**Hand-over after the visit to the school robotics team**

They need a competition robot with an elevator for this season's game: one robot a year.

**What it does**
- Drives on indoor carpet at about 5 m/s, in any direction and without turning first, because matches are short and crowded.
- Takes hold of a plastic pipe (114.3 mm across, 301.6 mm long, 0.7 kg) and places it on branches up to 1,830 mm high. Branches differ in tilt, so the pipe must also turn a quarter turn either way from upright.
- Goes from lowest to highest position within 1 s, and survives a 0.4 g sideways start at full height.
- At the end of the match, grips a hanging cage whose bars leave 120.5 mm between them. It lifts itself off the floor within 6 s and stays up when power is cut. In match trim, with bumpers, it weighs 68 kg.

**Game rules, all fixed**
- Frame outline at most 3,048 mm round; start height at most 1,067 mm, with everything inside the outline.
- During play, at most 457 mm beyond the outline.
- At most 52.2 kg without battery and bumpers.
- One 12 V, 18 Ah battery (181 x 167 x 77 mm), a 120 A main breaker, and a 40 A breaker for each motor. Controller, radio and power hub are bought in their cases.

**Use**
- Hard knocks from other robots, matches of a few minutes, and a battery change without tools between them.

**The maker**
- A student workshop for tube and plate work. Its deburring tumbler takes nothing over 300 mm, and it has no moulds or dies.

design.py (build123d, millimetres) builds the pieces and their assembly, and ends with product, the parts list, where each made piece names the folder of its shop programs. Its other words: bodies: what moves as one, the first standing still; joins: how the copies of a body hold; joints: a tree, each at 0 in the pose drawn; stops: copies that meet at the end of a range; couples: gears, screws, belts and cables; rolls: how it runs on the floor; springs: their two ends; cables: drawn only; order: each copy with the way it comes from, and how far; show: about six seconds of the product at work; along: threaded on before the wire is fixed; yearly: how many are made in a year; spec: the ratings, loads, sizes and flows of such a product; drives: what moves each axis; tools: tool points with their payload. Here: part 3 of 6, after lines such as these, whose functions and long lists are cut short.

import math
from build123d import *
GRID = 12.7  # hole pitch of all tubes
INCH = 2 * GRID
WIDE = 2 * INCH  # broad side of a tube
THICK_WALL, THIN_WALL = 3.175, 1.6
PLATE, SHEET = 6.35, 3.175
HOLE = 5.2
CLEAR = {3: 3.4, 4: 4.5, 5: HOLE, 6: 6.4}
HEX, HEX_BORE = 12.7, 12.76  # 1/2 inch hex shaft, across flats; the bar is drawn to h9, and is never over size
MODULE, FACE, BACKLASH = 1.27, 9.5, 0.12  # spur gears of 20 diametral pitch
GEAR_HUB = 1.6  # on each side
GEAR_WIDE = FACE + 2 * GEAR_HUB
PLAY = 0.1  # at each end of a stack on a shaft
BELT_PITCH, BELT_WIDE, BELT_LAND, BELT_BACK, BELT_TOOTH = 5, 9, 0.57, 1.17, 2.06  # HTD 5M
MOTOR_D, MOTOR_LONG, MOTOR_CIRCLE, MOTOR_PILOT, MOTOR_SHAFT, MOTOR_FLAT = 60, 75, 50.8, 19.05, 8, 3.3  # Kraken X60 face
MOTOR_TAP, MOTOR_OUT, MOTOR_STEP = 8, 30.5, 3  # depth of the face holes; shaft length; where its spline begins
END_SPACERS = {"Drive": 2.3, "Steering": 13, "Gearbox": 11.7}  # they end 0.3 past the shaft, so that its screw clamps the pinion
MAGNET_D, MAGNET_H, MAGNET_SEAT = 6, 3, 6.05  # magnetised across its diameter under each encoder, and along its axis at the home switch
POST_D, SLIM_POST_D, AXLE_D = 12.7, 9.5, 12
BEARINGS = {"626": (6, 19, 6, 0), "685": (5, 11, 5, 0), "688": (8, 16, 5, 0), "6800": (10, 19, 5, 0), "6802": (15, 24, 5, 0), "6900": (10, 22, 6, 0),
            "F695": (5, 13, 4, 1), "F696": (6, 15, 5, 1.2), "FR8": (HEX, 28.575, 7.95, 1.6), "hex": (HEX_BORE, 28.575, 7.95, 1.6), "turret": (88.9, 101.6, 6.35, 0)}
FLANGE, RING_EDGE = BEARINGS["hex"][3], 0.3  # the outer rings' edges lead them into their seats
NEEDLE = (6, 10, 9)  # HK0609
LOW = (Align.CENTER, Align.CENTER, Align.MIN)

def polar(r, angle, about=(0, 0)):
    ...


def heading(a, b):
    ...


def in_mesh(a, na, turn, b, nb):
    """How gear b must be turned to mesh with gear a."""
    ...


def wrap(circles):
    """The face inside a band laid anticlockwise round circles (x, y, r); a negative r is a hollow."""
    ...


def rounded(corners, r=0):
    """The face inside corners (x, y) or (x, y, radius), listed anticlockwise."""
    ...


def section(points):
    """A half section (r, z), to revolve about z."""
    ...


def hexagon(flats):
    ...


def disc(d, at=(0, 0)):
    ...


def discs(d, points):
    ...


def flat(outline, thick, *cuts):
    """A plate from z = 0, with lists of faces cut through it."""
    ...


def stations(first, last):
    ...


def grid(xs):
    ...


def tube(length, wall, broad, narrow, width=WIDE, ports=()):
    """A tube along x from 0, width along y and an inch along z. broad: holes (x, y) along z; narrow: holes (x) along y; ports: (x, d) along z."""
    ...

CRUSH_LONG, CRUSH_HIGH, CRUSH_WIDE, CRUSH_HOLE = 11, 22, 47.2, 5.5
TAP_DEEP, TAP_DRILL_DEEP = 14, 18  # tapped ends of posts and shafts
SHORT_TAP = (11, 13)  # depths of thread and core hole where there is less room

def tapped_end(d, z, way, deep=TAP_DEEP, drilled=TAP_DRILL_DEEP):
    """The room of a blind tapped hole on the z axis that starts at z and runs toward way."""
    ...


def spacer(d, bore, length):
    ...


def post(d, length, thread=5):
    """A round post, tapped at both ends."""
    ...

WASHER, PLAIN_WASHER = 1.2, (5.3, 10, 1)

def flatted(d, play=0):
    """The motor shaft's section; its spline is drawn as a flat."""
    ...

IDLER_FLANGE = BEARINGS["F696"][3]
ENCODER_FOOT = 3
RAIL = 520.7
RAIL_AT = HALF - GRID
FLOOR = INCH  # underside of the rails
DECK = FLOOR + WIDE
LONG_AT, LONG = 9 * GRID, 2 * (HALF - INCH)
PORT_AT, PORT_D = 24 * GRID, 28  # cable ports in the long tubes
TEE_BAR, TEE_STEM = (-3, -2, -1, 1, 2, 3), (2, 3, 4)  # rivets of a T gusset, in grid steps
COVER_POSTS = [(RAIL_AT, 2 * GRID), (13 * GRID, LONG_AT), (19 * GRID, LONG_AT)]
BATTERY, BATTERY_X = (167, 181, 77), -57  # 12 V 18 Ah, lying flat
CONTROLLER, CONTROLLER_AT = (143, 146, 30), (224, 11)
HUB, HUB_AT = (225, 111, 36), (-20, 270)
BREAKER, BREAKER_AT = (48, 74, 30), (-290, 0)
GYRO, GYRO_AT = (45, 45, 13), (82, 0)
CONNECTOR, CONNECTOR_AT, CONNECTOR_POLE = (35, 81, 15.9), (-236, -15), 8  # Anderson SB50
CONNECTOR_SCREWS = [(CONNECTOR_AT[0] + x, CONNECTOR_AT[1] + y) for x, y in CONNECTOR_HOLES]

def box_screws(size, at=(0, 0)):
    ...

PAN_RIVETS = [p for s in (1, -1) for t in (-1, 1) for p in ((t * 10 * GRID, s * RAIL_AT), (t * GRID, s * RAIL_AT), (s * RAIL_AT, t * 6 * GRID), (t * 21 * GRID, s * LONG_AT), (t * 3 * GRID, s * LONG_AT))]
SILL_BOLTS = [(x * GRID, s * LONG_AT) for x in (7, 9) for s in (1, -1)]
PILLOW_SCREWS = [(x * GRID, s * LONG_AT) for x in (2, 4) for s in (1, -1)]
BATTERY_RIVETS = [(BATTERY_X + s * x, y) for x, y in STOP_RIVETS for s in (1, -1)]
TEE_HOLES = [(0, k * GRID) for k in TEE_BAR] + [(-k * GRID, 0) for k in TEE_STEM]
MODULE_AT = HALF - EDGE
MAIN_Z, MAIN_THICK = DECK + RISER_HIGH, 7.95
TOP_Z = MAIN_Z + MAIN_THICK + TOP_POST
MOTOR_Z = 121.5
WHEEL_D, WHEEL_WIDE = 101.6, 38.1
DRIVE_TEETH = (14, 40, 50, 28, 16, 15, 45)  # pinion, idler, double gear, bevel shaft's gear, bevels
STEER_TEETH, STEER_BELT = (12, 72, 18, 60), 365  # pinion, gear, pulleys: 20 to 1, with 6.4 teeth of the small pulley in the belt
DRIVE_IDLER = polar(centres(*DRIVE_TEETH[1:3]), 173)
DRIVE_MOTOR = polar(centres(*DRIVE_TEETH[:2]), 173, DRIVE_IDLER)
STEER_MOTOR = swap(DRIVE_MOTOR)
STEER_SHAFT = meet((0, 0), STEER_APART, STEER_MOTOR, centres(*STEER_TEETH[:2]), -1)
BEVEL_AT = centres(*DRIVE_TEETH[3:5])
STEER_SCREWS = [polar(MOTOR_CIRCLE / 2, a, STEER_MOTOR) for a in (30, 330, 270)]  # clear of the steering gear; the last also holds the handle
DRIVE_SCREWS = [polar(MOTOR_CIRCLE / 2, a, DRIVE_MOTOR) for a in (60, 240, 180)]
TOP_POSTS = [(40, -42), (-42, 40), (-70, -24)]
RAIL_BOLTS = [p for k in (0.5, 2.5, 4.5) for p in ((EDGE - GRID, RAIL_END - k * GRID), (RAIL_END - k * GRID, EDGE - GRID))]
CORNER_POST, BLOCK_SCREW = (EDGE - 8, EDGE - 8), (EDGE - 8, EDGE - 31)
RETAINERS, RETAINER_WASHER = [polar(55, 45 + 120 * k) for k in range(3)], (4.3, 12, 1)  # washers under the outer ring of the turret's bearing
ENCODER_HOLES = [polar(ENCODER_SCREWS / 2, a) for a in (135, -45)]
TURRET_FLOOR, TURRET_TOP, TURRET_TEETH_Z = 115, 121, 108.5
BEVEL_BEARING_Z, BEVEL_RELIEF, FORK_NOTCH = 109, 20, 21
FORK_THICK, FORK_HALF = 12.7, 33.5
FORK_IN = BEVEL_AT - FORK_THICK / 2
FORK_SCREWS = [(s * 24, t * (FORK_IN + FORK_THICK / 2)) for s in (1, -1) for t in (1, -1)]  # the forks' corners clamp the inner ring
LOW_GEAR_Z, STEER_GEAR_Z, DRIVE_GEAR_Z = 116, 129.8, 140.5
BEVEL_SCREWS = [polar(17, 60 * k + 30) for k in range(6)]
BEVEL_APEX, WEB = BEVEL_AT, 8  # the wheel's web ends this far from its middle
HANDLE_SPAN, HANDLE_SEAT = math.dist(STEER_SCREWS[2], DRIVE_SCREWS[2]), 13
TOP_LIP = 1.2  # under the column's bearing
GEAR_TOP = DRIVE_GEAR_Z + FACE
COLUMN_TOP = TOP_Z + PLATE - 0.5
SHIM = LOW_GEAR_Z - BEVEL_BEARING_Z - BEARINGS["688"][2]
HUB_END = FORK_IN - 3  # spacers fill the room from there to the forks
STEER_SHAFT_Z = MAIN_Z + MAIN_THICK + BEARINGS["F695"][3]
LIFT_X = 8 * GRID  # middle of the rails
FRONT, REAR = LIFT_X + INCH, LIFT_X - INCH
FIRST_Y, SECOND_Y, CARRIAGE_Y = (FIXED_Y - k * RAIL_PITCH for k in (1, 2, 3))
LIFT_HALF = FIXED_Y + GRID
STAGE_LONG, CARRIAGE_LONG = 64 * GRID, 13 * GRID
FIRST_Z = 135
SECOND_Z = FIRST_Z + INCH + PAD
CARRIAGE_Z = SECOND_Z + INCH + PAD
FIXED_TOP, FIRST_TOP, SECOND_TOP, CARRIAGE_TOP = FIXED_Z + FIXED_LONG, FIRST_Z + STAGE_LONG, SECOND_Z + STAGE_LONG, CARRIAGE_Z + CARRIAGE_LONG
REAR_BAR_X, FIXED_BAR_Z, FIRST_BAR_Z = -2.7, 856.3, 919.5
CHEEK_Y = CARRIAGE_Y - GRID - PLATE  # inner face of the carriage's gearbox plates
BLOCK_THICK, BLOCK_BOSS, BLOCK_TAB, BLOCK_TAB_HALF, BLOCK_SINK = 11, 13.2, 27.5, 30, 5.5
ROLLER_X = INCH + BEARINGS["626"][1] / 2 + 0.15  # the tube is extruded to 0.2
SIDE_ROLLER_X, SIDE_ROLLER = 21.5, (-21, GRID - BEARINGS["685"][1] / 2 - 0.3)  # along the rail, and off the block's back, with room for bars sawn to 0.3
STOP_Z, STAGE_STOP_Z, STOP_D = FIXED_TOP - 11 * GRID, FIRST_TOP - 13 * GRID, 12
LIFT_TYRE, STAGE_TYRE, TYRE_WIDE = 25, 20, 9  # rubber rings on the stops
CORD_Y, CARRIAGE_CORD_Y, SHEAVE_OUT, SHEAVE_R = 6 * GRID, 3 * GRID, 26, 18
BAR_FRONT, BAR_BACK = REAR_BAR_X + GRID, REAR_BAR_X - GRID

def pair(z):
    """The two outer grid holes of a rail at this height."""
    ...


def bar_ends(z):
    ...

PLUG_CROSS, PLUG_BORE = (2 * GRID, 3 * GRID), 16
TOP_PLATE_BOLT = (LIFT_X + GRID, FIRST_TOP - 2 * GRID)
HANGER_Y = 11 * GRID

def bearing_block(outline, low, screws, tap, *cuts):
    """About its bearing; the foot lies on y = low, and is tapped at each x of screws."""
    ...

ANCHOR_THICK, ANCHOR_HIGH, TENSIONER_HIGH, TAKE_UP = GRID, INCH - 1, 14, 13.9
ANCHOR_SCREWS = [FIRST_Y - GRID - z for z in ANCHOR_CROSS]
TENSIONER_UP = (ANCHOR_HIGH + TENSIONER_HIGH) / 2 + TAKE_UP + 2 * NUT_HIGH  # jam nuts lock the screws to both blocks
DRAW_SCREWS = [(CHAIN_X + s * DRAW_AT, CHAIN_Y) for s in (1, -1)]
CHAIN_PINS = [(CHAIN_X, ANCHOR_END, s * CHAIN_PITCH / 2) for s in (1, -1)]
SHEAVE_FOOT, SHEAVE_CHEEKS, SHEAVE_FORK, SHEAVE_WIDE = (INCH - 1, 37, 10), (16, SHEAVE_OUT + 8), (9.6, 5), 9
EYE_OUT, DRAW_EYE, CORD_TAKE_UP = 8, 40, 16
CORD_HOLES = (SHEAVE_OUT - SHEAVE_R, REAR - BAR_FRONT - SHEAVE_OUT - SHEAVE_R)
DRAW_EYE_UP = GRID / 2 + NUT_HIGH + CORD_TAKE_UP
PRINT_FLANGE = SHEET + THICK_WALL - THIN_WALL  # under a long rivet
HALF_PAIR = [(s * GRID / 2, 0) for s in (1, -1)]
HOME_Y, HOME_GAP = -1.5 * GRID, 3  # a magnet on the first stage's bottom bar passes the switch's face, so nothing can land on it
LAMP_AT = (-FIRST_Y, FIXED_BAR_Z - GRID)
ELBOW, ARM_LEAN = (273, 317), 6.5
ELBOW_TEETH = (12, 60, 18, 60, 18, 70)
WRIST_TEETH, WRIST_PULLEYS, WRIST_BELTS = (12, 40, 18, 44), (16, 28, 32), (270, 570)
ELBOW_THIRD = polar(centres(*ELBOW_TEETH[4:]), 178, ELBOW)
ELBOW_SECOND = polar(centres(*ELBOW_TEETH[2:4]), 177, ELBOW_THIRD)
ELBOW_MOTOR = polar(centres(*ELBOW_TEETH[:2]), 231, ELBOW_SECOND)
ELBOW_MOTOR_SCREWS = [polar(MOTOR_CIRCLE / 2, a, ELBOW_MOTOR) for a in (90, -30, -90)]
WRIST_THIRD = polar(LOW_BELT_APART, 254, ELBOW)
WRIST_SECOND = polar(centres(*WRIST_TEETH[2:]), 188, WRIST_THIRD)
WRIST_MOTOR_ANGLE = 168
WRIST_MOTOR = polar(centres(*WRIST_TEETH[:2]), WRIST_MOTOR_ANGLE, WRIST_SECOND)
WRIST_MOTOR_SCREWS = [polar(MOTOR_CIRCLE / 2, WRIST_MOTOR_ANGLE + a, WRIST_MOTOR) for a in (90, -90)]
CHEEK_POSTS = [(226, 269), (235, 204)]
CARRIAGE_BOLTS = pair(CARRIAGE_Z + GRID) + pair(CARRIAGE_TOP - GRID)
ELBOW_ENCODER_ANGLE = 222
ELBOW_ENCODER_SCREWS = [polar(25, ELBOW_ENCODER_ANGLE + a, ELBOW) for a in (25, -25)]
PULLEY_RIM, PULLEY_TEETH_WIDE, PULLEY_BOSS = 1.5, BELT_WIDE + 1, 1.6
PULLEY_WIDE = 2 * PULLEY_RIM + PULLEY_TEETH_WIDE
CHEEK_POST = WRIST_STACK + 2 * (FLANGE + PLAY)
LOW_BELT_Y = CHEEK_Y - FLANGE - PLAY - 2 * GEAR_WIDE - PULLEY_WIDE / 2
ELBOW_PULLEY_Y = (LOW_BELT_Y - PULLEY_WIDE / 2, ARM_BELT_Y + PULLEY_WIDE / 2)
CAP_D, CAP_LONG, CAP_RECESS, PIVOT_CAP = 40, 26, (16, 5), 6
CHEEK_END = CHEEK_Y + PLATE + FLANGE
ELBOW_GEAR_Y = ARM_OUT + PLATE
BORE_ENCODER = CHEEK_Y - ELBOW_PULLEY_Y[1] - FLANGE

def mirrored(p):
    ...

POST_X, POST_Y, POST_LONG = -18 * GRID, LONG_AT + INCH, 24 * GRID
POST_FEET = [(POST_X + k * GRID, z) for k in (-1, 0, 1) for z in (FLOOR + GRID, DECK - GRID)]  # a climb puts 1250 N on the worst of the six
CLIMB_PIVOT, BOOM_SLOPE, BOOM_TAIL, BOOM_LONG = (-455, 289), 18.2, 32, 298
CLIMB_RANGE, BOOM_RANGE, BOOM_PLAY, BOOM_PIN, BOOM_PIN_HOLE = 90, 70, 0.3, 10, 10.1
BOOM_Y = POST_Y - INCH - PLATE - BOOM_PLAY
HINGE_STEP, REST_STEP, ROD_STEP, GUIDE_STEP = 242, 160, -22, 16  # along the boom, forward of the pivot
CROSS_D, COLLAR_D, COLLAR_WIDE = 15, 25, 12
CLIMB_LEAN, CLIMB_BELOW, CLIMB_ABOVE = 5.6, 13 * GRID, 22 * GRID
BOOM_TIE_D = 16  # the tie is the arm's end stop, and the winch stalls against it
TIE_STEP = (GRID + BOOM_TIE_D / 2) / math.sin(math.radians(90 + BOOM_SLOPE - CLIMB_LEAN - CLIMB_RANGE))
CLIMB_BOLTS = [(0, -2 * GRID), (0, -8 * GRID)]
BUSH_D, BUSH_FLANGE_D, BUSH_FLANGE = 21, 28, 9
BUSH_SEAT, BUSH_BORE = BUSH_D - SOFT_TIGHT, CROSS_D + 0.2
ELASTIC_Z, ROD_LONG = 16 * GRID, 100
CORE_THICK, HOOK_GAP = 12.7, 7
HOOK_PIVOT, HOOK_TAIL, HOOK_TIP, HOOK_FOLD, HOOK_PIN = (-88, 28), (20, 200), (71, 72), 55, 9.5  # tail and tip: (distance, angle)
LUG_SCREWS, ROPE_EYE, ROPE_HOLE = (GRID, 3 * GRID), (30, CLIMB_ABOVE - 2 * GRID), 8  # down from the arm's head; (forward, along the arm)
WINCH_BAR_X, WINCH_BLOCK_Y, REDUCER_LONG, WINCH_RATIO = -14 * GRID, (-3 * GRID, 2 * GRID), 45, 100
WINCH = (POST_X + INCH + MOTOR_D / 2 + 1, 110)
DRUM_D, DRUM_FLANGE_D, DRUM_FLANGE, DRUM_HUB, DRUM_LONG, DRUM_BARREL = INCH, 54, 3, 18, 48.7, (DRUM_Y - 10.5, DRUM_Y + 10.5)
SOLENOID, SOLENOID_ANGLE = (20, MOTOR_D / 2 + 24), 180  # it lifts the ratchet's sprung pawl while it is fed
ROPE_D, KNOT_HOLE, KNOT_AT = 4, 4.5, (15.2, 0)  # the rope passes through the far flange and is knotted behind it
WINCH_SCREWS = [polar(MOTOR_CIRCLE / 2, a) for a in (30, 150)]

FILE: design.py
def make_boom():
    """z runs across the robot."""
    return tube(BOOM_LONG, THIN_WALL, [(BOOM_TAIL + TIE_STEP, 0)], [BOOM_TAIL + d for d in (ROD_STEP, GUIDE_STEP)], INCH, [(BOOM_TAIL, CLEAR[6]), (BOOM_TAIL + HINGE_STEP, BOOM_PIN_HOLE)])


BOOM_PIN_LONG = 2 * (INCH + BOOM_PLAY) + PLATE


def make_boom_pin():
    return post(BOOM_PIN, BOOM_PIN_LONG)


def make_boom_rest():
    return post(POST_D, 2 * (POST_Y - GRID - PLATE), 6)


def make_boom_tie():
    return post(BOOM_TIE_D, 2 * (BOOM_Y - GRID))


def make_cross_shaft():
    return post(CROSS_D, 2 * (BOOM_Y - GRID), 6)


def set_collar(bore):
    """Its set screw looks toward +x."""
    with BuildPart() as collar:
        add(flat(disc(COLLAR_D), COLLAR_WIDE, bore))
        with Locations(Plane((0, 0, COLLAR_WIDE / 2), z_dir=(1, 0, 0))):
            Cylinder(2, COLLAR_D, align=LOW, mode=Mode.SUBTRACT)
    return collar.part


def make_shaft_collar():
    return set_collar(disc(CROSS_D + 0.04))


def make_hex_collar():
    return set_collar(Rot(0, 0, 90) * hexagon(HEX_BORE))


def make_climber_arm():
    xs = stations(GRID, CLIMB_BELOW + CLIMB_ABOVE - GRID)
    with BuildPart() as arm:
        add(tube(CLIMB_BELOW + CLIMB_ABOVE, THIN_WALL, grid(xs), [x for x in xs if abs(x - CLIMB_BELOW) > 1.5 * GRID]))
        with Locations((CLIMB_BELOW, 0, 0)):
            Cylinder(CROSS_D / 2 + 0.5, 2 * WIDE, rotation=(90, 0, 0), mode=Mode.SUBTRACT)
    return arm.part


def make_climber_cheek():
    return flat(rounded([(-26, -160), (GRID, -160), (GRID, -20), (17, -10), (17, 26), (-36, 26)], 3), PLATE, disc(BUSH_SEAT), discs(HOLE, [*CLIMB_BOLTS, (0, PLUG_CROSS[0] - CLIMB_BELOW), (-22, 14), (-18, -132)]))


def make_climber_bush():
    with BuildPart() as bush:
        revolve(section([(BUSH_BORE / 2, 0), (BUSH_D / 2 - 0.4, 0), (BUSH_D / 2, 0.4), (BUSH_D / 2, PLATE), (BUSH_FLANGE_D / 2, PLATE), (BUSH_FLANGE_D / 2, PLATE + BUSH_FLANGE), (BUSH_BORE / 2, PLATE + BUSH_FLANGE)]), Axis.Z)
    return bush.part


PLUG_ENDS = [(0, GRID), (0, -GRID)]


def make_climber_foot():
    return flat(rounded([(-28, -INCH), (70, -INCH), (70, INCH), (-28, INCH)], 6), PLATE, discs(HOLE, PLUG_ENDS))


def make_rope_lug():
    """Drawn in (x, z) on the arm's front."""
    top, low = CLIMB_ABOVE - 0.5, CLIMB_ABOVE - WIDE
    with BuildPart() as lug:
        add(flat(wrap([(GRID + 1, top - 1, 1), (GRID + 1, low + 1, 1), (GRID + 12, low + 5, 5), (*ROPE_EYE, 11), (GRID + 12, top - 5, 5)]), GRID, disc(ROPE_HOLE, ROPE_EYE)))
        with Locations(*[Plane((GRID, CLIMB_ABOVE - z, GRID / 2), z_dir=(1, 0, 0)) for z in LUG_SCREWS]):
            add(revolve(section(tapped_end(5, 0, 1, *SHORT_TAP)), Axis.Z, mode=Mode.PRIVATE), mode=Mode.SUBTRACT)
    return lug.part


def make_barb():
    """The rope lies in the fork of its tail while the climber is stowed."""
    half = [(66, 14, 7), (-5, 22, 14), (-104, 34, 14)]
    with BuildSketch(mode=Mode.PRIVATE) as track:
        SlotArc(Edge.make_three_point_arc(*[polar(HOOK_TAIL[0], HOOK_TAIL[1] - k * HOOK_FOLD / 2, HOOK_PIVOT) for k in range(3)]), HOOK_PIN + PLAY)
    slot = track.face()
    return flat(wrap([(ROPE_EYE[0] + 1, 0, -6), *half, (-128, 0, 12), *[mirrored(c) for c in half[::-1]]]), CORE_THICK, discs(HOLE, PLUG_ENDS), discs(HOOK_PIN + PLAY, [HOOK_PIVOT, mirrored(HOOK_PIVOT)]),
                [slot, slot.mirror(Plane.XZ)])


def make_hook():
    tail = polar(*HOOK_TAIL)
    return flat(wrap([(0, 0, 11), (*polar(*HOOK_TIP), 6), (*tail, 8)]), PLATE, discs(HOLE, [(0, 0), tail]))


HOOK_PIN_LONG = CORE_THICK + 2 * (HOOK_GAP + PLAY)


def make_hook_pin():
    return spacer(HOOK_PIN, 5, HOOK_PIN_LONG)


def make_hook_spacer():
    return spacer(16, HOOK_PIN + PLAY, HOOK_GAP)


SPRING_D, SPRING_WIRE, SPRING_COILS, SPRING_FREE = 4.5, 0.5, 44, 29  # 1.1 N with the hooks open, 9 N with both folded
SPRING_LONG = 2 * polar(*HOOK_TAIL, HOOK_PIVOT)[1] - 8.5


def make_hook_spring():
    return flat(disc(SPRING_D), SPRING_LONG, disc(SPRING_D - 2 * SPRING_WIRE))


def make_elastic_rod():
    return post(SLIM_POST_D, ROD_LONG)


def make_cage_guide():
    """x runs forward along the boom from the pivot, y outward."""
    return flat(wrap([(GUIDE_STEP, 0, 11), (ROD_STEP - 4, 20, -9), (-150, 98, 11), (ROD_STEP - 6, 0, 11)]), PLATE, discs(HOLE, [(ROD_STEP, 0), (GUIDE_STEP, 0)]))

def make_winch_block():
    """The drum's axis is the origin."""
    low, foot, r = DECK - WINCH[1], WINCH_BAR_X - WINCH[0], MOTOR_D / 2
    return bearing_block(rounded([(foot - INCH, low, 2), (foot + INCH, low, 2), (r, 0, 10), (r, r, 16), (foot - INCH, r, 16)]), low, [foot + GRID, foot - GRID], (TAP_DEEP, TAP_DRILL_DEEP), discs(HOLE, WINCH_SCREWS))


def make_reducer():
    """Its output face lies on z = 0; the motor sits at z = -REDUCER_LONG."""
    with BuildPart() as case:
        revolve(section([(7.5, 3), (14.25, 3), (14.25, 0), (MOTOR_D / 2, 0), (MOTOR_D / 2, -REDUCER_LONG), (9.6, -REDUCER_LONG), (9.6, -2.95), (7.5, -2.95)]), Axis.Z)
        with BuildSketch(Plane((*polar(MOTOR_D / 2 - 2, SOLENOID_ANGLE), -REDUCER_LONG / 2), z_dir=(*polar(1, SOLENOID_ANGLE), 0))):
            Circle(SOLENOID[0] / 2)
        extrude(amount=SOLENOID[1] - MOTOR_D / 2 + 2)
        with BuildSketch():
            add(discs(HOLE, WINCH_SCREWS))
        extrude(amount=-REDUCER_LONG, mode=Mode.SUBTRACT)
    return case.part


def make_reducer_input():
    with BuildPart() as sun:
        add(flat(disc(19.1), REDUCER_LONG - 13.1))
        extrude(flatted(MOTOR_SHAFT), MOTOR_OUT - 2.5, dir=(0, 0, 1), mode=Mode.SUBTRACT)
    return sun.part


def make_reducer_output():
    with BuildPart() as shaft:
        revolve(section([(0, -10), (9.55, -10), (9.55, -3), (7.45, -3), (7.45, GRID + 0.15), (0, GRID + 0.15)]), Axis.Z)
        extrude(hexagon(HEX), WINCH_BLOCK_Y[1] - WINCH_BLOCK_Y[0] + GRID - 3, dir=(0, 0, 1))
    return shaft.part


def make_drum():
    r, rim, hub, (start, end) = DRUM_D / 2, DRUM_FLANGE_D / 2, DRUM_HUB / 2, DRUM_BARREL
    with BuildPart() as drum:
        revolve(section([(0, 0), (hub, 0), (hub, start - DRUM_FLANGE), (rim, start - DRUM_FLANGE), (rim, start), (r, start), (r, end), (rim, end), (rim, end + DRUM_FLANGE), (hub, end + DRUM_FLANGE), (hub, DRUM_LONG), (0, DRUM_LONG)]), Axis.Z)
        extrude(Pos(0, 0, end) * disc(KNOT_HOLE, KNOT_AT), DRUM_FLANGE, dir=(0, 0, 1), mode=Mode.SUBTRACT)
        extrude(hexagon(HEX_BORE), DRUM_LONG, dir=(0, 0, 1), mode=Mode.SUBTRACT)
    return drum.part


# ---- Assembly: where each copy stands, what it moves with, and the way it comes in
X, Y, Z = Vector(1, 0, 0), Vector(0, 1, 0), Vector(0, 0, 1)
PLACES, BODIES, JOINS, JOINTS, COUPLES, DRIVES, STOPS, SPRINGS = {}, {"frame": []}, [], [], [], [], [], []
SCREWS, SLEEVES = {}, {}


def aim(at, z=Z, x=None, turn=0):
    """The place at a point whose z axis, and if given whose x axis, point these ways."""
    x = x if x is not None else Y if abs(Vector(z).X) > 0.9 else X - Vector(z).normalized() * Vector(z).normalized().X
    return Location(Plane(at, x_dir=x, z_dir=z)) * Rot(0, 0, turn)


def up(p, z, turn=0):
    return aim((p[0], p[1], z), turn=turn)


def side(p, y, way=-1, turn=0):
    """The place at (x, z) = p whose z axis points along way * y; turn is anticlockwise as seen from the near side."""
    x, z = polar(1, turn)
    return aim((p[0], y, p[1]), way * Y, (x, 0, z))


def between(s, inner, outer, p=(0, 0), turn=0):
    """The place of a plate, drawn in (x, z), that lies from inner to outer on the side s."""
    return side(p, max(s * inner, s * outer), -1, turn)


def across(points, y):
    return [(x, y, z) for x, z in points]


class Unit:
    """What is built together on the bench, in its own coordinates."""

    def __init__(self, name, place=Location(), body="frame"):
        self.name, self.place, self.body, self.steps = name, place, body, []

    def point(self, p):
        return [round(v, 4) for v in (self.place * Pos(*p)).position]

    def way(self, v):
        return [round(a - b, 6) + 0.0 for a, b in zip((self.place * Pos(*v)).position, self.place.position)]

    def copy(self, piece, at, body=None):
        PLACES.setdefault(piece, []).append(self.place * at)
        name = f"{piece}-{len(PLACES[piece])}"
        BODIES.setdefault(body or self.body, []).append(name)
        return name

    def step(self, copies, way, travel):
        """way: the side that it comes from, a list of moves from its place outward, or how it is formed in place."""
        how = {"in_place": way} if isinstance(way, str) else {"path": [self.way(v) for v in way]} if isinstance(way, list) else {"from": self.way(way), "travel": travel}
        self.steps.append({"put": copies, **(how if self.steps else {})})
        return copies

    def put(self, piece, at, way=Z, body=None, travel=60, **joins):
        """One copy; press=copy, glue=copy and the like join it."""
        name, = self.step([self.copy(piece, at, body)], way, travel)
        JOINS.extend([name, other, how] for how, other in joins.items())
        return name

    def several(self, piece, places, way=Z, body=None, travel=60):
        return self.step([self.copy(piece, at, body) for at in places], way, travel)

    def screws(self, head, d, length, points, way=Z, body=None, before=None):
        """Screws whose heads bear at the points and look toward way; before: the moves by which they are brought to the holes.
        Those without a lock nut have a nylon locking patch, which is not listed."""
        piece = f"{head} screw M{d}x{length}"
        SCREWS[piece] = head, d, length
        return self.several(piece, [aim(p, way) for p in points], [way * (length + 3), *before] if before else way, body, length + 3)

    def bolts(self, length, points, way, grip, body=None, head="Cap", before=None):
        """M5 screws through a stack, with lock nuts."""
        names = self.screws(head, 5, length, points, way, body, before)
        self.several("Lock nut", [aim(Vector(p) - way * grip, -way) for p in points], -way, body, length - grip + 1)
        return names

    def bearing(self, kind, at, way, outer, inner, housing=None, shaft=None, travel=12):
        """Both rings, on the bodies outer and inner, pressed into a housing and on a shaft."""
        rings = self.step([self.copy(f"Bearing {kind} outer", at, outer), self.copy(f"Bearing {kind} inner", at, inner)], way, travel)
        JOINS.extend([ring, other, "press"] for ring, other in zip(rings, (housing, shaft)) if other)
        return rings

    def motor(self, at, way, rotor, spin, spacer=None, small=False, travel=60):
        """A motor whose shaft is turned by spin, on the body rotor, with the spacer that its pinion stops on."""
        kind, shaft = "Small motor" if small else "Motor", at * Rot(0, 0, spin)
        names = self.step([self.copy(kind, at), self.copy(f"{kind} shaft", shaft, rotor)], way, travel)
        if spacer:
            self.put(f"{spacer} pinion spacer", shaft * Pos(0, 0, MOTOR_STEP), (at * Pos(Z)).position - at.position, rotor, MOTOR_OUT)
        return names

    def pinion(self, teeth, at, rotor, spacer="Gearbox"):
        """A motor's pinion, with the spacer, washer and screw that keep it on the shaft."""
        out, end = (at * Pos(Z)).position - at.position, at * Pos(0, 0, FACE + END_SPACERS[spacer])
        name = self.put(f"Pinion {teeth}T", at, out, rotor)
        self.put(f"{spacer} end spacer", at * Pos(0, 0, FACE), out, rotor, 20)
        self.put("Washer", end, out, rotor, 10)
        self.screws("Button", 5, 12, [end.position + out * PLAIN_WASHER[2]], out, rotor)
        return name

    def idler(self, teeth, at, body, on, way):
        """An idler gear with its two bearings, whose inner rings are on the body on."""
        unit = self.unit(f"{body} with bearings", at, body)
        gear = unit.put(f"Idler {teeth}T", Pos())
        unit.bearing("F696", Pos(0, 0, -IDLER_FLANGE), -Z, body, on, gear)
        unit.put("Idler shim", Pos(0, 0, BEARINGS["F696"][2] - IDLER_FLANGE), Z, on, 15)
        unit.bearing("F696", aim((0, 0, FACE + IDLER_FLANGE), -Z), Z, body, on, gear)
        self.fit(unit, way, 30)
        return gear

    def rivets(self, grip, points, way, body=None):
        return self.several(f"Rivet {grip}", [aim(p, way) for p in points], way, body, 25)

    def sleeve(self, at, length, way, body):
        piece = f"Sleeve {length:.1f}".replace(".", "_")
        SLEEVES[piece] = round(length, 2)
        return self.put(piece, at, way, body)

    def tube(self, piece, at, length, bolted, way=Z, body=None, off_grid=()):
        """A thin tube, with a crush block slid in from the nearer end to each station that is bolted."""
        if not bolted:
            return self.put(piece, at, way, body)
        bar = self.unit(f"{piece.lower()} {len(PLACES.get(piece, [])) + 1} with crush blocks", at, body)
        name = bar.put(piece, Pos())
        for x in sorted({*bolted, *off_grid}, key=lambda x: abs(x - length / 2)):
            bar.put("Post crush block" if x in off_grid else "Crush block", Pos(x, 0, 0), X if x > length / 2 else -X, travel=min(x, length - x) + CRUSH_LONG, glue=name)
        self.fit(bar, way)
        return name

    def shaft_end(self, at, way, body):
        """A washer and a screw on the end of a shaft."""
        self.put("End washer", aim(at, way), way, body, 10)
        self.screws("Button", 5, 12, [Vector(at) + way * WASHER], way, body)

    def unit(self, name, place=Location(), body=None):
        return Unit(name, self.place * place, body or self.body)

    def fit(self, unit, way, travel=60):
        self.steps.append({"group": unit.name, "steps": unit.steps})
        self.step(["@" + unit.name], way, travel)

    def joint(self, name, on, at, axis, kind="hinge", **more):
        """A joint that moves the body of the same name."""
        JOINTS.append({"name": name, "type": kind, "on": on, "moves": name, "at": self.point(at), "axis": self.way(axis), **more})


def couple(follows, drive, ratio, between=(), **more):
    COUPLES.append({"follows": follows, "drive": drive, "ratio": ratio, **({"between": list(between)} if between else {}), **more})


X60_DATA, X44_DATA, EFFICIENCY = (7.09 / 366, 6000), (4.05 / 275, 7530), 0.85  # N m an ampere, free rpm
BREAKER_AMPS = 40


def drive(joint, motor, ratio, amps, data=X60_DATA, **more):
    """amps: the controller's current limit, which gives the peak; the rating holds at the current that the breaker bears for good, or at that limit."""
    per_amp = data[0] * ratio * EFFICIENCY
    DRIVES.append({"joint": joint, "by": list(motor), "rated": round(min(amps, BREAKER_AMPS) * per_amp, 1), "peak": round(amps * per_amp, 1), "speed": round(6 * data[1] / ratio), **more})


robot = Unit("robot")

# Frame
robot.put("Belly pan", Pos(0, 0, FLOOR - SHEET))
for k in range(4):
    robot.put("Frame rail", Rot(0, 0, 90 * k) * aim((-RAIL / 2, -RAIL_AT, FLOOR + INCH), -Y))
for s in (-1, 1):
    bolted = [x for x, z in POST_FEET] + [WINCH_BAR_X + t * GRID for t in (1, -1)] + [x for x, y in SILL_BOLTS + PILLOW_SCREWS + COVER_POSTS if y == s * LONG_AT]
    long_tube = robot.tube("Long tube", aim((-LONG / 2, s * LONG_AT, FLOOR + INCH), -Y), LONG, [LONG / 2 + x for x in bolted])
    for t in (1, -1):
        robot.put("Port bush", aim((t * PORT_AT, s * (LONG_AT - GRID - 2), FLOOR + INCH), s * Y, -Z), -s * Y, snap=long_tube)
for grip, y in (("long", RAIL_AT), ("short", LONG_AT)):
    robot.several(f"Rivet {grip}", [aim((*p, FLOOR - SHEET), -Z) for p in PAN_RIVETS if (abs(p[1]) == LONG_AT) == (y == LONG_AT)], -Z, travel=15)
for k in (0, 180):
    for s in (-1, 1):
        tee = Rot(0, 0, k) * Pos(RAIL_AT, s * LONG_AT, DECK)
        robot.put("T gusset", tee)
        for grip, holes in (("long", TEE_HOLES[:len(TEE_BAR)]), ("short", TEE_HOLES[len(TEE_BAR):])):
            robot.several(f"Rivet {grip}", [tee * Pos(*p, SHEET) for p in holes], travel=15)
robot.several("Battery stop", [up((BATTERY_X, 0), FLOOR, turn) for turn in (0, 180)])
robot.rivets("long", [(*p, FLOOR + THICK_WALL) for p in BATTERY_RIVETS], Z)


def swerve_module(corner, place, steered):
    """steered: the turret's angle."""
    steer, wheel, bevel, double, idler, drive_rotor, shaft, steer_rotor = (f"{corner} {part}" for part in ("steering", "wheel", "bevel shaft", "double gear", "idler", "drive rotor", "steering shaft", "steering rotor"))
    m = robot.unit(f"{corner} module", place)
    o, main_top, top = (0, 0), MAIN_Z + MAIN_THICK, TOP_Z + PLATE
    pinion_n, idler_n, big_n, small_n, low_n, bevel_n, crown_n = DRIVE_TEETH
    bevel_at, bevel_turn = polar(BEVEL_AT, steered + 90), steered + 90
    double_turn = in_mesh(bevel_at, low_n, bevel_turn, o, small_n)
    idler_turn = in_mesh(o, big_n, double_turn, DRIVE_IDLER, idler_n)
    turned = Rot(0, 0, steered)

    plate = m.put("Main plate", Pos(0, 0, MAIN_Z))
    ring = m.bearing("turret", Pos(0, 0, MAIN_Z), -Z, "frame", steer, plate)
    m.several("Retainer washer", [aim((*p, MAIN_Z), -Z) for p in RETAINERS], -Z, travel=10)
    m.screws("Button", 4, 8, [(*p, MAIN_Z - RETAINER_WASHER[2]) for p in RETAINERS], -Z)
    m.bearing("F695", aim((*STEER_SHAFT, STEER_SHAFT_Z), -Z), Z, "frame", shaft, plate)
    turret = m.put("Turret", turned * Pos(0, 0, MAIN_Z), Z, steer, press=ring[1])
    column = m.put("Column", Pos(0, 0, TURRET_FLOOR), Z, steer, press=turret)
    m.put("Encoder magnet", Pos(0, 0, COLUMN_TOP - MAGNET_H + 1), Z, steer, glue=column)
    m.bearing("688", up(bevel_at, BEVEL_BEARING_Z), -Z, steer, bevel, turret, travel=25)
    bevel_shaft = m.put("Bevel shaft", up(bevel_at, WHEEL_D / 2, bevel_turn), -Z, bevel)
    m.put("Shim", up(bevel_at, LOW_GEAR_Z - SHIM), Z, bevel, 20)
    low_gear = m.put(f"Pinion {low_n}T", up(bevel_at, LOW_GEAR_Z, bevel_turn), Z, bevel, press=bevel_shaft)

    w = m.unit(f"{corner} wheel and forks", turned * aim((0, 0, WHEEL_D / 2), Y, Z), wheel)
    rim, _ = w.step([w.copy("Wheel", Pos()), w.copy("Tread", Pos())], Z, 0)
    crown = w.put("Wheel bevel", Pos(0, 0, BEVEL_APEX))
    w.screws("Button", 4, 12, [(*p, WEB + 4.5) for p in BEVEL_SCREWS])
    first = w.bearing("6900", Pos(0, 0, -HUB_END), -Z, wheel, steer, rim)
    axle = w.put("Wheel axle", Pos(), Z, steer, press=first[1])
    w.bearing("6900", Pos(0, 0, HUB_END - BEARINGS["6900"][2]), Z, wheel, steer, rim, axle)
    for s in (1, -1):
        w.put("Wheel spacer", aim((0, 0, s * HUB_END), s * Z), s * Z, steer, 10)
    w.put("Fork", aim((0, 0, -FORK_IN), -Z, Y), -Z, steer)
    w.screws("Button", 6, 25, [(0, 0, -FORK_IN - FORK_THICK)], -Z, steer)
    m.fit(w, [-4 * Z, Vector(*polar(6, steered - 90)), -60 * Z])
    f = m.unit(f"{corner} fork with needle bearing", turned * aim((0, 0, WHEEL_D / 2), Y, Z), steer)
    fork = f.put("Fork", aim((0, 0, FORK_IN), Z, -Y))
    f.put("Needle bearing", aim((FORK_NOTCH - NEEDLE[2], 0, BEVEL_AT), X), X, travel=40, press=fork)
    m.fit(f, -Z, 110)
    m.screws("Button", 6, 25, [(*polar(FORK_IN + FORK_THICK, bevel_turn), WHEEL_D / 2)], Vector(*polar(1, bevel_turn)), steer)
    m.screws("Button", 5, 25, [(turned * Pos(*p, TURRET_FLOOR)).position for p in FORK_SCREWS], Z, steer)

    steer_shaft = m.put("Steering shaft", up(STEER_SHAFT, STEER_SHAFT_Z), Z, shaft)
    belt = m.put("Steering belt", up(o, TURRET_TEETH_Z + 1.5, heading(o, STEER_SHAFT)), "wound")
    steer_gear = m.put("Steering gear", up(STEER_SHAFT, STEER_GEAR_Z - GEAR_HUB), Z, shaft, press=steer_shaft)
    d = m.unit(f"{corner} double gear with bearings", Pos(0, 0, LOW_GEAR_Z), double)
    double_gear = d.put("Double gear", Rot(0, 0, double_turn))
    d.bearing("6802", Pos(), -Z, double, steer, double_gear, column)
    d.bearing("6802", Pos(0, 0, GEAR_TOP - LOW_GEAR_Z - BEARINGS["6802"][2]), Z, double, steer, double_gear, column)
    m.fit(d, Z, 50)

    t = m.unit(f"{corner} top plate with idler")
    top_plate = t.put("Top plate", Pos(0, 0, TOP_Z))
    t.bearing("6800", Pos(0, 0, TOP_Z + TOP_LIP), Z, "frame", steer, top_plate)
    t.bearing("F695", up(STEER_SHAFT, TOP_Z - BEARINGS["F695"][3]), -Z, "frame", shaft, top_plate)
    t.put("Idler spacer", up(DRIVE_IDLER, GEAR_TOP + IDLER_FLANGE), -Z)
    idler_gear = t.idler(idler_n, up(DRIVE_IDLER, DRIVE_GEAR_Z, idler_turn), idler, "frame", -Z)
    t.screws("Button", 6, 25, [(*DRIVE_IDLER, DRIVE_GEAR_Z - IDLER_FLANGE)], -Z)
    m.several("Top post", [up(p, main_top) for p in TOP_POSTS])
    m.fit(t, Z, 30)
    m.screws("Button", 5, 60, [(*p, top) for p in TOP_POSTS])

    motors = {}
    for kind, rotor, teeth, at, screws, clock, z, spin in (
            ("Drive", drive_rotor, pinion_n, DRIVE_MOTOR, DRIVE_SCREWS, 30, DRIVE_GEAR_Z, in_mesh(DRIVE_IDLER, idler_n, idler_turn, DRIVE_MOTOR, pinion_n)),
            ("Steering", steer_rotor, STEER_TEETH[0], STEER_MOTOR, STEER_SCREWS, 0, STEER_GEAR_Z, in_mesh(STEER_SHAFT, STEER_TEETH[1], 0, STEER_MOTOR, STEER_TEETH[0]))):
        u = m.unit(f"{rotor} with motor")
        motor = u.motor(up(at, MOTOR_Z, clock), Z, rotor, spin - clock, kind)
        u.put("Motor plate", up(at, MOTOR_Z, clock))
        motors[rotor] = motor, u.pinion(teeth, up(at, z, spin), rotor, kind)
        m.fit(u, -Z, 70)
        for p in screws:
            m.put("Motor spacer", up(p, MOTOR_Z + PLATE), Vector(*polar(1, heading(at, p))), travel=20)
        m.screws("Button", 5, 45, [(*p, top) for p in screws[:2]])
    ends = STEER_SCREWS[2], DRIVE_SCREWS[2]
    m.put("Handle", aim(((ends[0][0] + ends[1][0]) / 2, (ends[0][1] + ends[1][1]) / 2, top), (-1, -1, 0), (1, -1, 0)))
    m.several("Handle sleeve", [up(p, top) for p in ends])
    m.several("Washer", [up(p, top + HANDLE_SEAT) for p in ends])
    m.screws("Cap", 5, 60, [(*p, top + HANDLE_SEAT + PLAIN_WASHER[2]) for p in ends])
    m.put("Encoder", up(o, top, 135))
    m.screws("Button", 3, 8, [(*p, top + ENCODER_FOOT) for p in ENCODER_HOLES])
    m.put("Corner block", Pos(0, 0, main_top))
    m.screws("Button", 5, 16, [(*BLOCK_SCREW, MAIN_Z)], -Z)

    on_frame = robot.unit(corner, place)
    on_frame.steps = robot.steps
    on_frame.several("Riser", [up(RAIL_BOLTS[2], DECK, 90), up(RAIL_BOLTS[3], DECK)])
    robot.fit(m, Z, 130)
    on_frame.put("Corner post", up(CORNER_POST, FLOOR), -Z)
    on_frame.put("Guard", Pos(0, 0, FLOOR - PLATE), -Z)
    on_frame.screws("Cap", 5, 95, [(*p, FLOOR - PLATE) for p in (*RAIL_BOLTS, CORNER_POST)], -Z)

    m.joint(steer, "frame", (0, 0, MAIN_Z), Z)
    w.joint(wheel, steer, (0, 0, 0), Z)
    m.joint(bevel, steer, (*bevel_at, TURRET_FLOOR), Z)
    m.joint(double, steer, (0, 0, LOW_GEAR_Z), Z)
    for name, at in ((idler, DRIVE_IDLER), (drive_rotor, DRIVE_MOTOR), (shaft, STEER_SHAFT), (steer_rotor, STEER_MOTOR)):
        m.joint(name, "frame", (*at, DRIVE_GEAR_Z), Z)
    couple(bevel, wheel, crown_n / bevel_n, (bevel_shaft, crown))
    couple(double, bevel, -low_n / small_n, (double_gear, low_gear))
    couple(idler, double, -big_n / idler_n, (idler_gear, double_gear))
    couple(drive_rotor, idler, -idler_n / pinion_n, (motors[drive_rotor][1], idler_gear))
    couple(shaft, steer, STEER_TEETH[3] / STEER_TEETH[2], (steer_shaft, turret), belt=belt)
    couple(steer_rotor, shaft, -STEER_TEETH[1] / STEER_TEETH[0], (motors[steer_rotor][1], steer_gear))
    drive(steer, motors[steer_rotor][0], STEER_TEETH[1] / STEER_TEETH[0] * STEER_TEETH[3] / STEER_TEETH[2], 40)
    drive(wheel, motors[drive_rotor][0], big_n / pinion_n * low_n / small_n * crown_n / bevel_n, 80, **{"with": steer})
    MODULE_MOTORS[corner] = motors[drive_rotor][0], motors[steer_rotor][0]
    return on_frame


MODULE_MOTORS = {}
CORNERS = {"front right": -90, "front left": 0, "rear left": 90, "rear right": 180}
MODULES = {corner: swerve_module(corner, Rot(0, 0, turn) * Pos(MODULE_AT, MODULE_AT, 0), -45 if turn % 180 else 45) for corner, turn in CORNERS.items()}

# Electronics on the pan
for piece, size, at in (("Controller", CONTROLLER, CONTROLLER_AT), ("Power hub", HUB, HUB_AT), ("Main breaker", BREAKER, BREAKER_AT), ("Gyro", GYRO, GYRO_AT)):
    robot.put(piece, up(at, FLOOR))
    robot.screws("Button", 4, 12, [(*p, FLOOR - SHEET) for p in box_screws(size, at)], -Z)
robot.put("Battery connector", up(CONNECTOR_AT, FLOOR))
robot.screws("Button", 3, 25, [(*p, FLOOR - SHEET) for p in CONNECTOR_SCREWS], -Z)
robot.several("Small lock nut", [up(p, FLOOR + CONNECTOR[2]) for p in CONNECTOR_SCREWS], travel=8)

# Carriage: the wrist's two gearboxes and the elbow's
SIDES = {-1: "right", 1: "left"}
count = iter(range(1, 1000))


def plugged_bar(parent, piece, length, x, z, way, body, turn=0, locks=1, buffer=None, bolted=(), seat_at=(0, 3 * GRID), ends="Tube plug"):
    """A bar across the robot with a plug in each end; the plugs' cross holes look toward turn. bolted: the y of each crush block; seat_at: where one of its two buffers stands."""
    bar = parent.unit(f"bar with plugs {next(count)}", side((x, z), 0, -1, turn), body)
    name = bar.tube(piece, aim((0, 0, -length / 2), Y, Z), length, [length / 2 - y for y in bolted])
    for s in (1, -1):
        bar.put(ends, aim((0, 0, s * length / 2), -s * Z, X), s * Z)
        if locks:
            bar.screws("Button", 5, 12, [(INCH, 0, s * (length / 2 - d)) for d in PLUG_CROSS[:locks]], X)
    top = math.copysign(1, math.cos(math.radians(turn)))
    buffers = [bar.put(buffer, aim((s * seat_at[0], top * GRID, s * seat_at[1]), top * Y), top * Y, travel=10, snap=name) for s in (1, -1) if buffer]
    parent.fit(bar, way)
    return name, *buffers


def guide_block(parent, y, z, facing, toward, body):
    """On a rail's face at y; its rollers look along facing * y, its tab along toward * z."""
    block = parent.unit(f"guide block {next(count)}", aim((LIFT_X, y, z), facing * Y, facing * toward * X), body)
    name = block.put("Guide block", Pos())
    block.several("Guide roller", [Pos(s * ROLLER_X, 0, BLOCK_BOSS) for s in (1, -1)], travel=10)
    block.screws("Button", 6, 16, [(s * ROLLER_X, 0, BLOCK_BOSS + BEARINGS["626"][2]) for s in (1, -1)])
    block.several("Side roller", [aim((s * SIDE_ROLLER_X - BEARINGS["685"][2] / 2, *SIDE_ROLLER), X) for s in (1, -1)], -Y, travel=15)
    for s in (1, -1):
        block.put("Dowel", aim((s * BLOCK_TAB_HALF, *SIDE_ROLLER), -s * X), s * X, travel=35, press=name)
    parent.fit(block, facing * Y, 30)
    return name


def upright(y, z):
    return aim((LIFT_X, y, z), Y, Z)


carriage = robot.unit("carriage with gearboxes", body="carriage")
BLOCK_FLOOR = BLOCK_THICK - BLOCK_SINK
wrist_turn = in_mesh(WRIST_THIRD, WRIST_TEETH[3], 0, WRIST_SECOND, WRIST_TEETH[2])
arm_turn = ARM_LEAN
third_turn = in_mesh(ELBOW, ELBOW_TEETH[5], arm_turn, ELBOW_THIRD, ELBOW_TEETH[4])
second_turn = in_mesh(ELBOW_THIRD, ELBOW_TEETH[3], third_turn, ELBOW_SECOND, ELBOW_TEETH[2])
elbow_spin = in_mesh(ELBOW_SECOND, ELBOW_TEETH[1], second_turn, ELBOW_MOTOR, ELBOW_TEETH[0])
wrist_spin = in_mesh(WRIST_SECOND, WRIST_TEETH[1], wrist_turn, WRIST_MOTOR, WRIST_TEETH[0])
cheeks, wrist_motors, wrist_drive_pulleys, elbow_pulleys, carriage_belts = {}, {}, {}, {}, {}
for s, hand in SIDES.items():
    second, third, rotor = (f"{hand} wrist {part}" for part in ("second shaft", "third shaft", "rotor"))
    box = cheeks[s] = carriage.unit(f"{hand} wrist gearbox")
    inward, face = -s * Y, s * (CHEEK_Y - FLANGE - PLAY)
    plate = box.put("Cheek plate", between(s, CHEEK_Y, CHEEK_Y + PLATE))
    for at, body in ((ELBOW, "elbow"), (ELBOW_THIRD, "elbow third shaft"), (ELBOW_SECOND, "elbow second shaft")):
        box.bearing("hex", side(at, s * CHEEK_END, -s, {ELBOW: arm_turn, ELBOW_THIRD: third_turn, ELBOW_SECOND: second_turn}[at]), -inward, "carriage", body, plate)
    wrist_motors[s] = box.motor(side(WRIST_MOTOR, s * (CHEEK_Y + PLATE), -s, WRIST_MOTOR_ANGLE), -inward, rotor, s * (wrist_spin - WRIST_MOTOR_ANGLE), "Inner")
    box.screws("Button", 5, 12, across(WRIST_MOTOR_SCREWS, s * CHEEK_Y), inward)
    pinion = box.pinion(WRIST_TEETH[0], side(WRIST_MOTOR, face - s * GEAR_HUB, -s, wrist_spin), rotor)
    for at, body, turn in ((WRIST_SECOND, second, wrist_turn), (WRIST_THIRD, third, 0)):
        box.bearing("FR8", side(at, s * (CHEEK_Y - FLANGE), s), inward, "carriage", body, plate)
        box.put("Wrist drive shaft", side(at, face + s * PLAY / 2, -s, turn), inward, body)
    first_gear = box.put(f"Gear {WRIST_TEETH[1]}T", side(WRIST_SECOND, face, -s, wrist_turn), inward, second)
    small_gear = box.put(f"Gear {WRIST_TEETH[2]}T", side(WRIST_SECOND, face - s * GEAR_WIDE, -s, wrist_turn), inward, second)
    box.sleeve(side(WRIST_SECOND, face - 2 * s * GEAR_WIDE, -s), PULLEY_WIDE + PULLEY_BOSS, inward, second)
    box.sleeve(side(WRIST_THIRD, face, -s), GEAR_WIDE, inward, third)
    second_gear = box.put(f"Gear {WRIST_TEETH[3]}T", side(WRIST_THIRD, face - s * GEAR_WIDE, -s), inward, third)
    wrist_drive_pulleys[s] = box.put("Small pulley", side(WRIST_THIRD, face - 2 * s * GEAR_WIDE, -s), inward, third)
    if s < 0:
        box.step([box.copy("Elbow encoder", side(ELBOW, -CHEEK_Y, 1, ELBOW_ENCODER_ANGLE)), box.copy("Elbow encoder hub", side(ELBOW, -CHEEK_Y, 1, arm_turn), "elbow")], Y, 20)
        box.screws("Button", 3, 8, across(ELBOW_ENCODER_SCREWS, ENCODER_FOOT - CHEEK_Y), Y)
    else:
        box.sleeve(side(ELBOW, CHEEK_Y), BORE_ENCODER, inward, "elbow")
    # The endless belt goes on while both its pulleys are open toward the middle; a dummy shaft holds the elbow's, until the axle pushes it out
    body = f"{hand} elbow pulley"
    wheel = box.unit(f"{body} with bearings", body=body)
    elbow_pulleys[s] = wheel.put("Elbow pulley", side(ELBOW, s * ELBOW_PULLEY_Y[0], s, arm_turn))
    wheel.bearing("hex", side(ELBOW, s * (ELBOW_PULLEY_Y[0] - FLANGE), s, arm_turn), inward, body, "elbow", elbow_pulleys[s])
    wheel.bearing("hex", side(ELBOW, s * (ELBOW_PULLEY_Y[1] + FLANGE), -s, arm_turn), -inward, body, "elbow", elbow_pulleys[s])
    box.fit(wheel, inward)
    carriage_belts[s] = box.put("Carriage belt", side(WRIST_THIRD, s * LOW_BELT_Y + BELT_WIDE / 2, -1, heading(WRIST_THIRD, ELBOW)), "wound")
    box.several("Cheek post", [side(p, s * CHEEK_Y, -s) for p in CHEEK_POSTS], inward)
    box.screws("Cap", 5, 16, across(CHEEK_POSTS, s * (CHEEK_Y + PLATE)), -inward)
    inner = box.unit(f"{hand} inner plate with bearings")
    inner_y = CHEEK_Y - CHEEK_POST
    inner_plate = inner.put("Inner plate", between(s, inner_y - PLATE, inner_y))
    for at, body in ((WRIST_SECOND, second), (WRIST_THIRD, third)):
        inner.bearing("FR8", side(at, s * (inner_y + FLANGE), -s), -inward, "carriage", body, inner_plate)
    box.fit(inner, inward, 20)
    box.screws("Button", 5, 16, across(CHEEK_POSTS, s * (inner_y - PLATE)), inward)
    for name, at in ((second, WRIST_SECOND), (third, WRIST_THIRD), (rotor, WRIST_MOTOR)):
        box.joint(name, "carriage", (at[0], face, at[1]), Y)
    couple(second, third, -WRIST_TEETH[3] / WRIST_TEETH[2], (small_gear, second_gear))
    couple(rotor, second, -WRIST_TEETH[1] / WRIST_TEETH[0], (pinion, first_gear))
elbow_motor = cheeks[1].motor(side(ELBOW_MOTOR, CHEEK_Y, 1), -Y, "elbow rotor", -elbow_spin, "Outer")
cheeks[1].screws("Button", 5, 12, across(ELBOW_MOTOR_SCREWS, CHEEK_Y + PLATE), Y)
elbow_pinion = cheeks[1].pinion(ELBOW_TEETH[0], side(ELBOW_MOTOR, CHEEK_END + GEAR_HUB, 1, elbow_spin), "elbow rotor")

carriage_foot, = plugged_bar(carriage, "Carriage bar", 2 * CHEEK_Y, LIFT_X, CARRIAGE_Z + GRID, Z, "carriage")
carriage.fit(cheeks[1], Y, 100)
carriage_head = plugged_bar(carriage, "Carriage bar", 2 * CHEEK_Y, LIFT_X, CARRIAGE_TOP - GRID, Z, "carriage", 180, 0, "Top buffer", seat_at=(GRID, GRID / 2))
CARRIAGE_EYE = (REAR, CHEEK_Y - PLUG_CROSS[0], CARRIAGE_TOP - GRID)
carriage.put("Eye bolt short", aim(CARRIAGE_EYE, -X, Y), -X, travel=15)
CARRIERS = {"fixed": aim((BAR_BACK, 8.5 * GRID, FIXED_BAR_Z), Z, -X), "first": aim((BAR_BACK, GRID / 2, FIRST_BAR_Z), Z, -X),  # the brackets of the two cable chains
            "over": aim((BAR_FRONT, -1.5 * GRID, FIRST_BAR_Z), Z, X), "carriage": aim((REAR, sum(PLUG_CROSS) / 2 - CHEEK_Y, CARRIAGE_TOP - GRID), Z, -X)}


def pair_on(place):
    """Where the two fasteners of a bracket bear."""
    return [(place * Pos(PRINT_FLANGE, *p)).position for p in HALF_PAIR]


carriage.fit(cheeks[-1], -Y, 100)

elbow_gears = {}
for body, at, turn, teeth in (("elbow second shaft", ELBOW_SECOND, second_turn, ELBOW_TEETH[2]), ("elbow third shaft", ELBOW_THIRD, third_turn, ELBOW_TEETH[3])):
    elbow_gears[body] = carriage.put(f"Gear {teeth}T", side(at, GEAR_WIDE / 2, -1, turn), Z if teeth < 30 else [Vector(polar(12, heading(ELBOW_SECOND, at))[0], 0, polar(12, heading(ELBOW_SECOND, at))[1]), 90 * Z], body)
    for s in SIDES:
        carriage.sleeve(side(at, s * GEAR_WIDE / 2, s), CHEEK_Y - GEAR_WIDE / 2, Z, body)
    carriage.put(body.capitalize(), side(at, -CHEEK_END - PLAY / 2, 1, turn), Y, body, 200)
    carriage.joint(body, "carriage", (at[0], 0, at[1]), Y)
first_gear = carriage.put(f"Gear {ELBOW_TEETH[1]}T", side(ELBOW_SECOND, CHEEK_END, 1, second_turn), Y, "elbow second shaft")
carriage.shaft_end((ELBOW_SECOND[0], CHEEK_END + GEAR_WIDE + PLAY / 2, ELBOW_SECOND[1]), Y, "elbow second shaft")
carriage.put("Shaft cap", side(ELBOW_SECOND, -CHEEK_END - PLAY / 2), -Y, "elbow second shaft")
carriage.screws("Cap", 5, 30, across([ELBOW_SECOND], -CHEEK_END - PLAY / 2 - CAP_LONG + CAP_RECESS[1]), -Y, "elbow second shaft")
carriage.sleeve(side(ELBOW_THIRD, CHEEK_END, 1), ELBOW_GEAR_Y - GEAR_HUB - CHEEK_END, Y, "elbow third shaft")
last_pinion = carriage.put(f"Gear {ELBOW_TEETH[4]}T", side(ELBOW_THIRD, ELBOW_GEAR_Y - GEAR_HUB, 1, third_turn), Y, "elbow third shaft")
carriage.shaft_end((ELBOW_THIRD[0], -CHEEK_END - PLAY / 2, ELBOW_THIRD[1]), -Y, "elbow third shaft")
carriage.joint("elbow rotor", "carriage", (ELBOW_MOTOR[0], CHEEK_Y, ELBOW_MOTOR[1]), Y)
couple("elbow second shaft", "elbow third shaft", -ELBOW_TEETH[3] / ELBOW_TEETH[2], elbow_gears.values())
couple("elbow rotor", "elbow second shaft", -ELBOW_TEETH[1] / ELBOW_TEETH[0], (elbow_pinion, first_gear))

for s in SIDES:
    carriage.put("Carriage side", upright(s * CARRIAGE_Y, CARRIAGE_Z), -X)
    for z, toward in ((CARRIAGE_Z + GRID, 1), (CARRIAGE_TOP - GRID, -1)):
        guide_block(carriage, s * (CARRIAGE_Y + GRID), z, s, toward, "carriage")
    carriage.screws("Cap", 5, 50, across(CARRIAGE_BOLTS, s * (CARRIAGE_Y + GRID + BLOCK_FLOOR)), s * Y)
carriage.put("Cranked bracket", CARRIERS["carriage"], -X)
carriage.screws("Button", 5, 16, pair_on(CARRIERS["carriage"]), -X)

# The stages are built round the carriage, from the inside out
lift = robot.unit("lift")
lift.fit(carriage, Z)
carriage_bolts, stage_bolts = [CARRIAGE_CORD_Y + t * GRID for t in SIDES], [s * CORD_Y + t * GRID for s in SIDES for t in SIDES]


def sheave(name, x, y, z, facing, grip, on):
    """On the face at x of a bar that is grip thick."""
    unit = lift.unit(f"{name} in its block", aim((x, y, z), facing * X, Z), on)
    block, axis = unit.put("Sheave block", Pos()), aim((0, 0, SHEAVE_OUT), Y)
    unit.step([unit.copy("Sheave hub", axis), unit.copy("Sheave", axis, name)], Z, 40)
    unit.put("Sheave pin", axis * Pos(0, 0, -SHEAVE_CHEEKS[0] / 2), Y, travel=25, press=block)
    lift.fit(unit, facing * X, 15)
    lift.screws("Button", 5, 35 if grip < WIDE else 60, [(x - facing * grip, y + s * GRID, z) for s in SIDES], -facing * X, on)
    lift.joint(name, on, (x + facing * SHEAVE_OUT, y, z), Y)


def cord_anchor(y, bar_z, up_hole, body):
    """On a rear bar's front; gives the knots of the cord that leaves upward and of the one that leaves downward."""
    unit, knots = lift.unit(f"cord anchor {next(count)} with eyes", Pos(BAR_FRONT, y, bar_z - GRID), body), []
    unit.put("Cord anchor", Pos(0, 0, -GRID / 2))
    for x, way in ((CORD_HOLES[up_hole], Z), (CORD_HOLES[1 - up_hole], -Z)):
        unit.put("Jam nut", aim(x * X + way * GRID / 2, way, Y), way)
        unit.put("Draw eye", aim(x * X + way * DRAW_EYE_UP, way, Y), way)
        unit.put("Jam nut", aim(x * X - way * GRID / 2, -way, Y), -way)
        knots.append(unit.point(x * X + way * (DRAW_EYE_UP + EYE_OUT + 5.5)))
    lift.fit(unit, [3 * X, -150 * Z])
    lift.screws("Button", 5, 35, [(BAR_BACK, y + s * GRID, bar_z - GRID) for s in SIDES], -X, body)
    return knots


second_bar = plugged_bar(lift, "Short bar", 2 * (SECOND_Y - GRID), LIFT_X, SECOND_Z + GRID, -Z, "second stage", 180, 0, "Pad", carriage_bolts)
SECOND_EYES = [(REAR, s * CORD_Y, SECOND_Z + GRID) for s in SIDES]
lift.several("Eye bolt short", [aim(p, -X, Z) for p in SECOND_EYES], -X, "second stage", 15)
sheave("carriage return sheave", REAR, CARRIAGE_CORD_Y, SECOND_Z + GRID, -1, WIDE, "second stage")
second_head, = plugged_bar(lift, "Short bar", 2 * (SECOND_Y - GRID), LIFT_X, SECOND_TOP - GRID, Z, "second stage", 0, 2, bolted=carriage_bolts)
for s in SIDES:
    lift.tube("Stage rail", upright(s * SECOND_Y, SECOND_Z), STAGE_LONG, [STAGE_LONG - GRID], s * Y, "second stage")
    second_block = guide_block(lift, s * (SECOND_Y + GRID), SECOND_Z + GRID, s, 1, "second stage")
    lift.screws("Cap", 5, 40, across(pair(SECOND_Z + GRID), s * (SECOND_Y + GRID + BLOCK_FLOOR)), s * Y, "second stage")
    lift.screws("Cap", 5, 35, across(pair(SECOND_TOP - GRID), s * (SECOND_Y + GRID)), s * Y, "second stage")
sheave("carriage sheave", REAR, CARRIAGE_CORD_Y, SECOND_TOP - GRID, -1, WIDE, "second stage")


def tyres(parent, piece, stops, y, z, facing, body=None):
    return [parent.put(piece, side(p, y, facing), facing * Y, body, 15, press=stop) for p, stop in zip(pair(z), stops)]


first_bar = plugged_bar(lift, "First bottom bar", 2 * (FIRST_Y - GRID), LIFT_X, FIRST_Z + GRID, -Z, "lift", 180, 0, "Pad", stage_bolts, ends="Anchor plug")
lift.put("Magnet", aim((REAR, HOME_Y, FIRST_Z + GRID), -X), -X, "lift", 10, glue=first_bar[0])
chain_anchors = {}
for s, hand in SIDES.items():
    anchor = lift.unit(f"{hand} chain anchor with tensioner", Pos(0, 0, FIRST_Z + GRID), "lift")
    for piece, z in (("Chain anchor", 0), ("Chain tensioner", TENSIONER_UP)):
        place = Pos(0, 0, z) * Rot(90 - 90 * s, 0, 0)
        if z:
            for level, way in ((ANCHOR_HIGH / 2, Z), (z - TENSIONER_HIGH / 2, -Z)):
                anchor.several("Jam nut", [aim((x, s * y, level), way) for x, y in DRAW_SCREWS])
        block = anchor.put(piece, place)
        chain_anchors.setdefault(s, block)
        for p in CHAIN_PINS:
            anchor.put("Chain pin", place * aim(p, -Y), s * Y, travel=20, glue=block)
    anchor.screws("Cap", 5, 45, [(x, s * y, TENSIONER_UP + TENSIONER_HIGH / 2) for x, y in DRAW_SCREWS])
    lift.fit(anchor, -X, 40)
    lift.screws("Cap", 5, 30, [(REAR - ANCHOR_THICK, s * y, FIRST_Z + GRID) for y in ANCHOR_SCREWS], -X, "lift")
    sheave(f"{hand} stage return sheave", REAR, s * CORD_Y, FIRST_Z + GRID, -1, WIDE, "lift")
plugged_bar(lift, "First rear bar", 2 * (FIRST_Y + GRID), REAR_BAR_X, FIRST_BAR_Z, Z, "lift", 90, bolted=carriage_bolts + stage_bolts)
carriage_knots = cord_anchor(CARRIAGE_CORD_Y, FIRST_BAR_Z, 1, "lift")
for piece, end, way in (("Cranked bracket", "over", X), ("Carrier bracket", "first", -X)):
    lift.put(piece, CARRIERS[end], way, "lift", 10)
    lift.rivets("long", pair_on(CARRIERS[end]), way, "lift")
for s, hand in SIDES.items():
    rail, inner = lift.unit(f"{hand} rail of the first stage", body="lift"), s * (FIRST_Y - GRID)
    rail.put("Stage rail", upright(s * FIRST_Y, FIRST_Z))
    guide_block(rail, inner, FIRST_TOP - GRID, -s, -1, "lift")
    rail.put("Stage plate", between(s, FIRST_Y + GRID, FIRST_Y + GRID + PLATE), s * Y)
    rail.bolts(45, across([*pair(FIRST_TOP - GRID), TOP_PLATE_BOLT], inner - s * BLOCK_FLOOR), -s * Y, BLOCK_FLOOR + INCH + PLATE)
    stops = rail.several("Stage stop", [side(p, inner, -s) for p in pair(STAGE_STOP_Z)], -s * Y, travel=15)
    rail.rivets("stop", across(pair(STAGE_STOP_Z), inner - s * TYRE_WIDE), -s * Y)
    stage_tyres = tyres(rail, "Stage tyre", stops, inner, STAGE_STOP_Z, -s)
    lift.fit(rail, s * Y)
    foot_block = guide_block(lift, s * (FIRST_Y + GRID), FIRST_Z + GRID, s, 1, "lift")
    lift.screws("Cap", 5, 40, across(pair(FIRST_Z + GRID), s * (FIRST_Y + GRID + BLOCK_FLOOR)), s * Y, "lift")
    lift.screws("Button", 5, 16, across(bar_ends(FIRST_BAR_Z), s * (FIRST_Y + GRID + PLATE)), s * Y, "lift")
    sheave(f"{hand} stage sheave", BAR_FRONT, s * CORD_Y, FIRST_BAR_Z, 1, INCH, "lift")

sill = plugged_bar(lift, "Wide bar", 2 * LIFT_HALF, LIFT_X, DECK + GRID, -Z, "frame", buffer="Buffer", bolted=[LONG_AT, -LONG_AT])
plugged_bar(lift, "Wide bar", 2 * LIFT_HALF, REAR_BAR_X, FIXED_BAR_Z, -X, "frame", 270, bolted=[*stage_bolts, HANGER_Y, -HANGER_Y, LAMP_AT[0]])
HOME_PLACE = aim((REAR, HOME_Y, DECK + GRID), Z, -X)
for piece, place in (("Home sensor", HOME_PLACE), ("Carrier bracket", CARRIERS["fixed"])):
    lift.put(piece, place, -X)
    lift.rivets("long", pair_on(place), -X)
lift.screws("Button", 5, 35, [(BAR_FRONT, *LAMP_AT)], X)
stage_knots = {s: cord_anchor(s * CORD_Y, FIXED_BAR_Z, 0, "frame") for s in SIDES}

# Each shaft gets its inner bearings, sleeves and sprockets on the bench; the fixed rails then slide over its ends
sprockets = {}
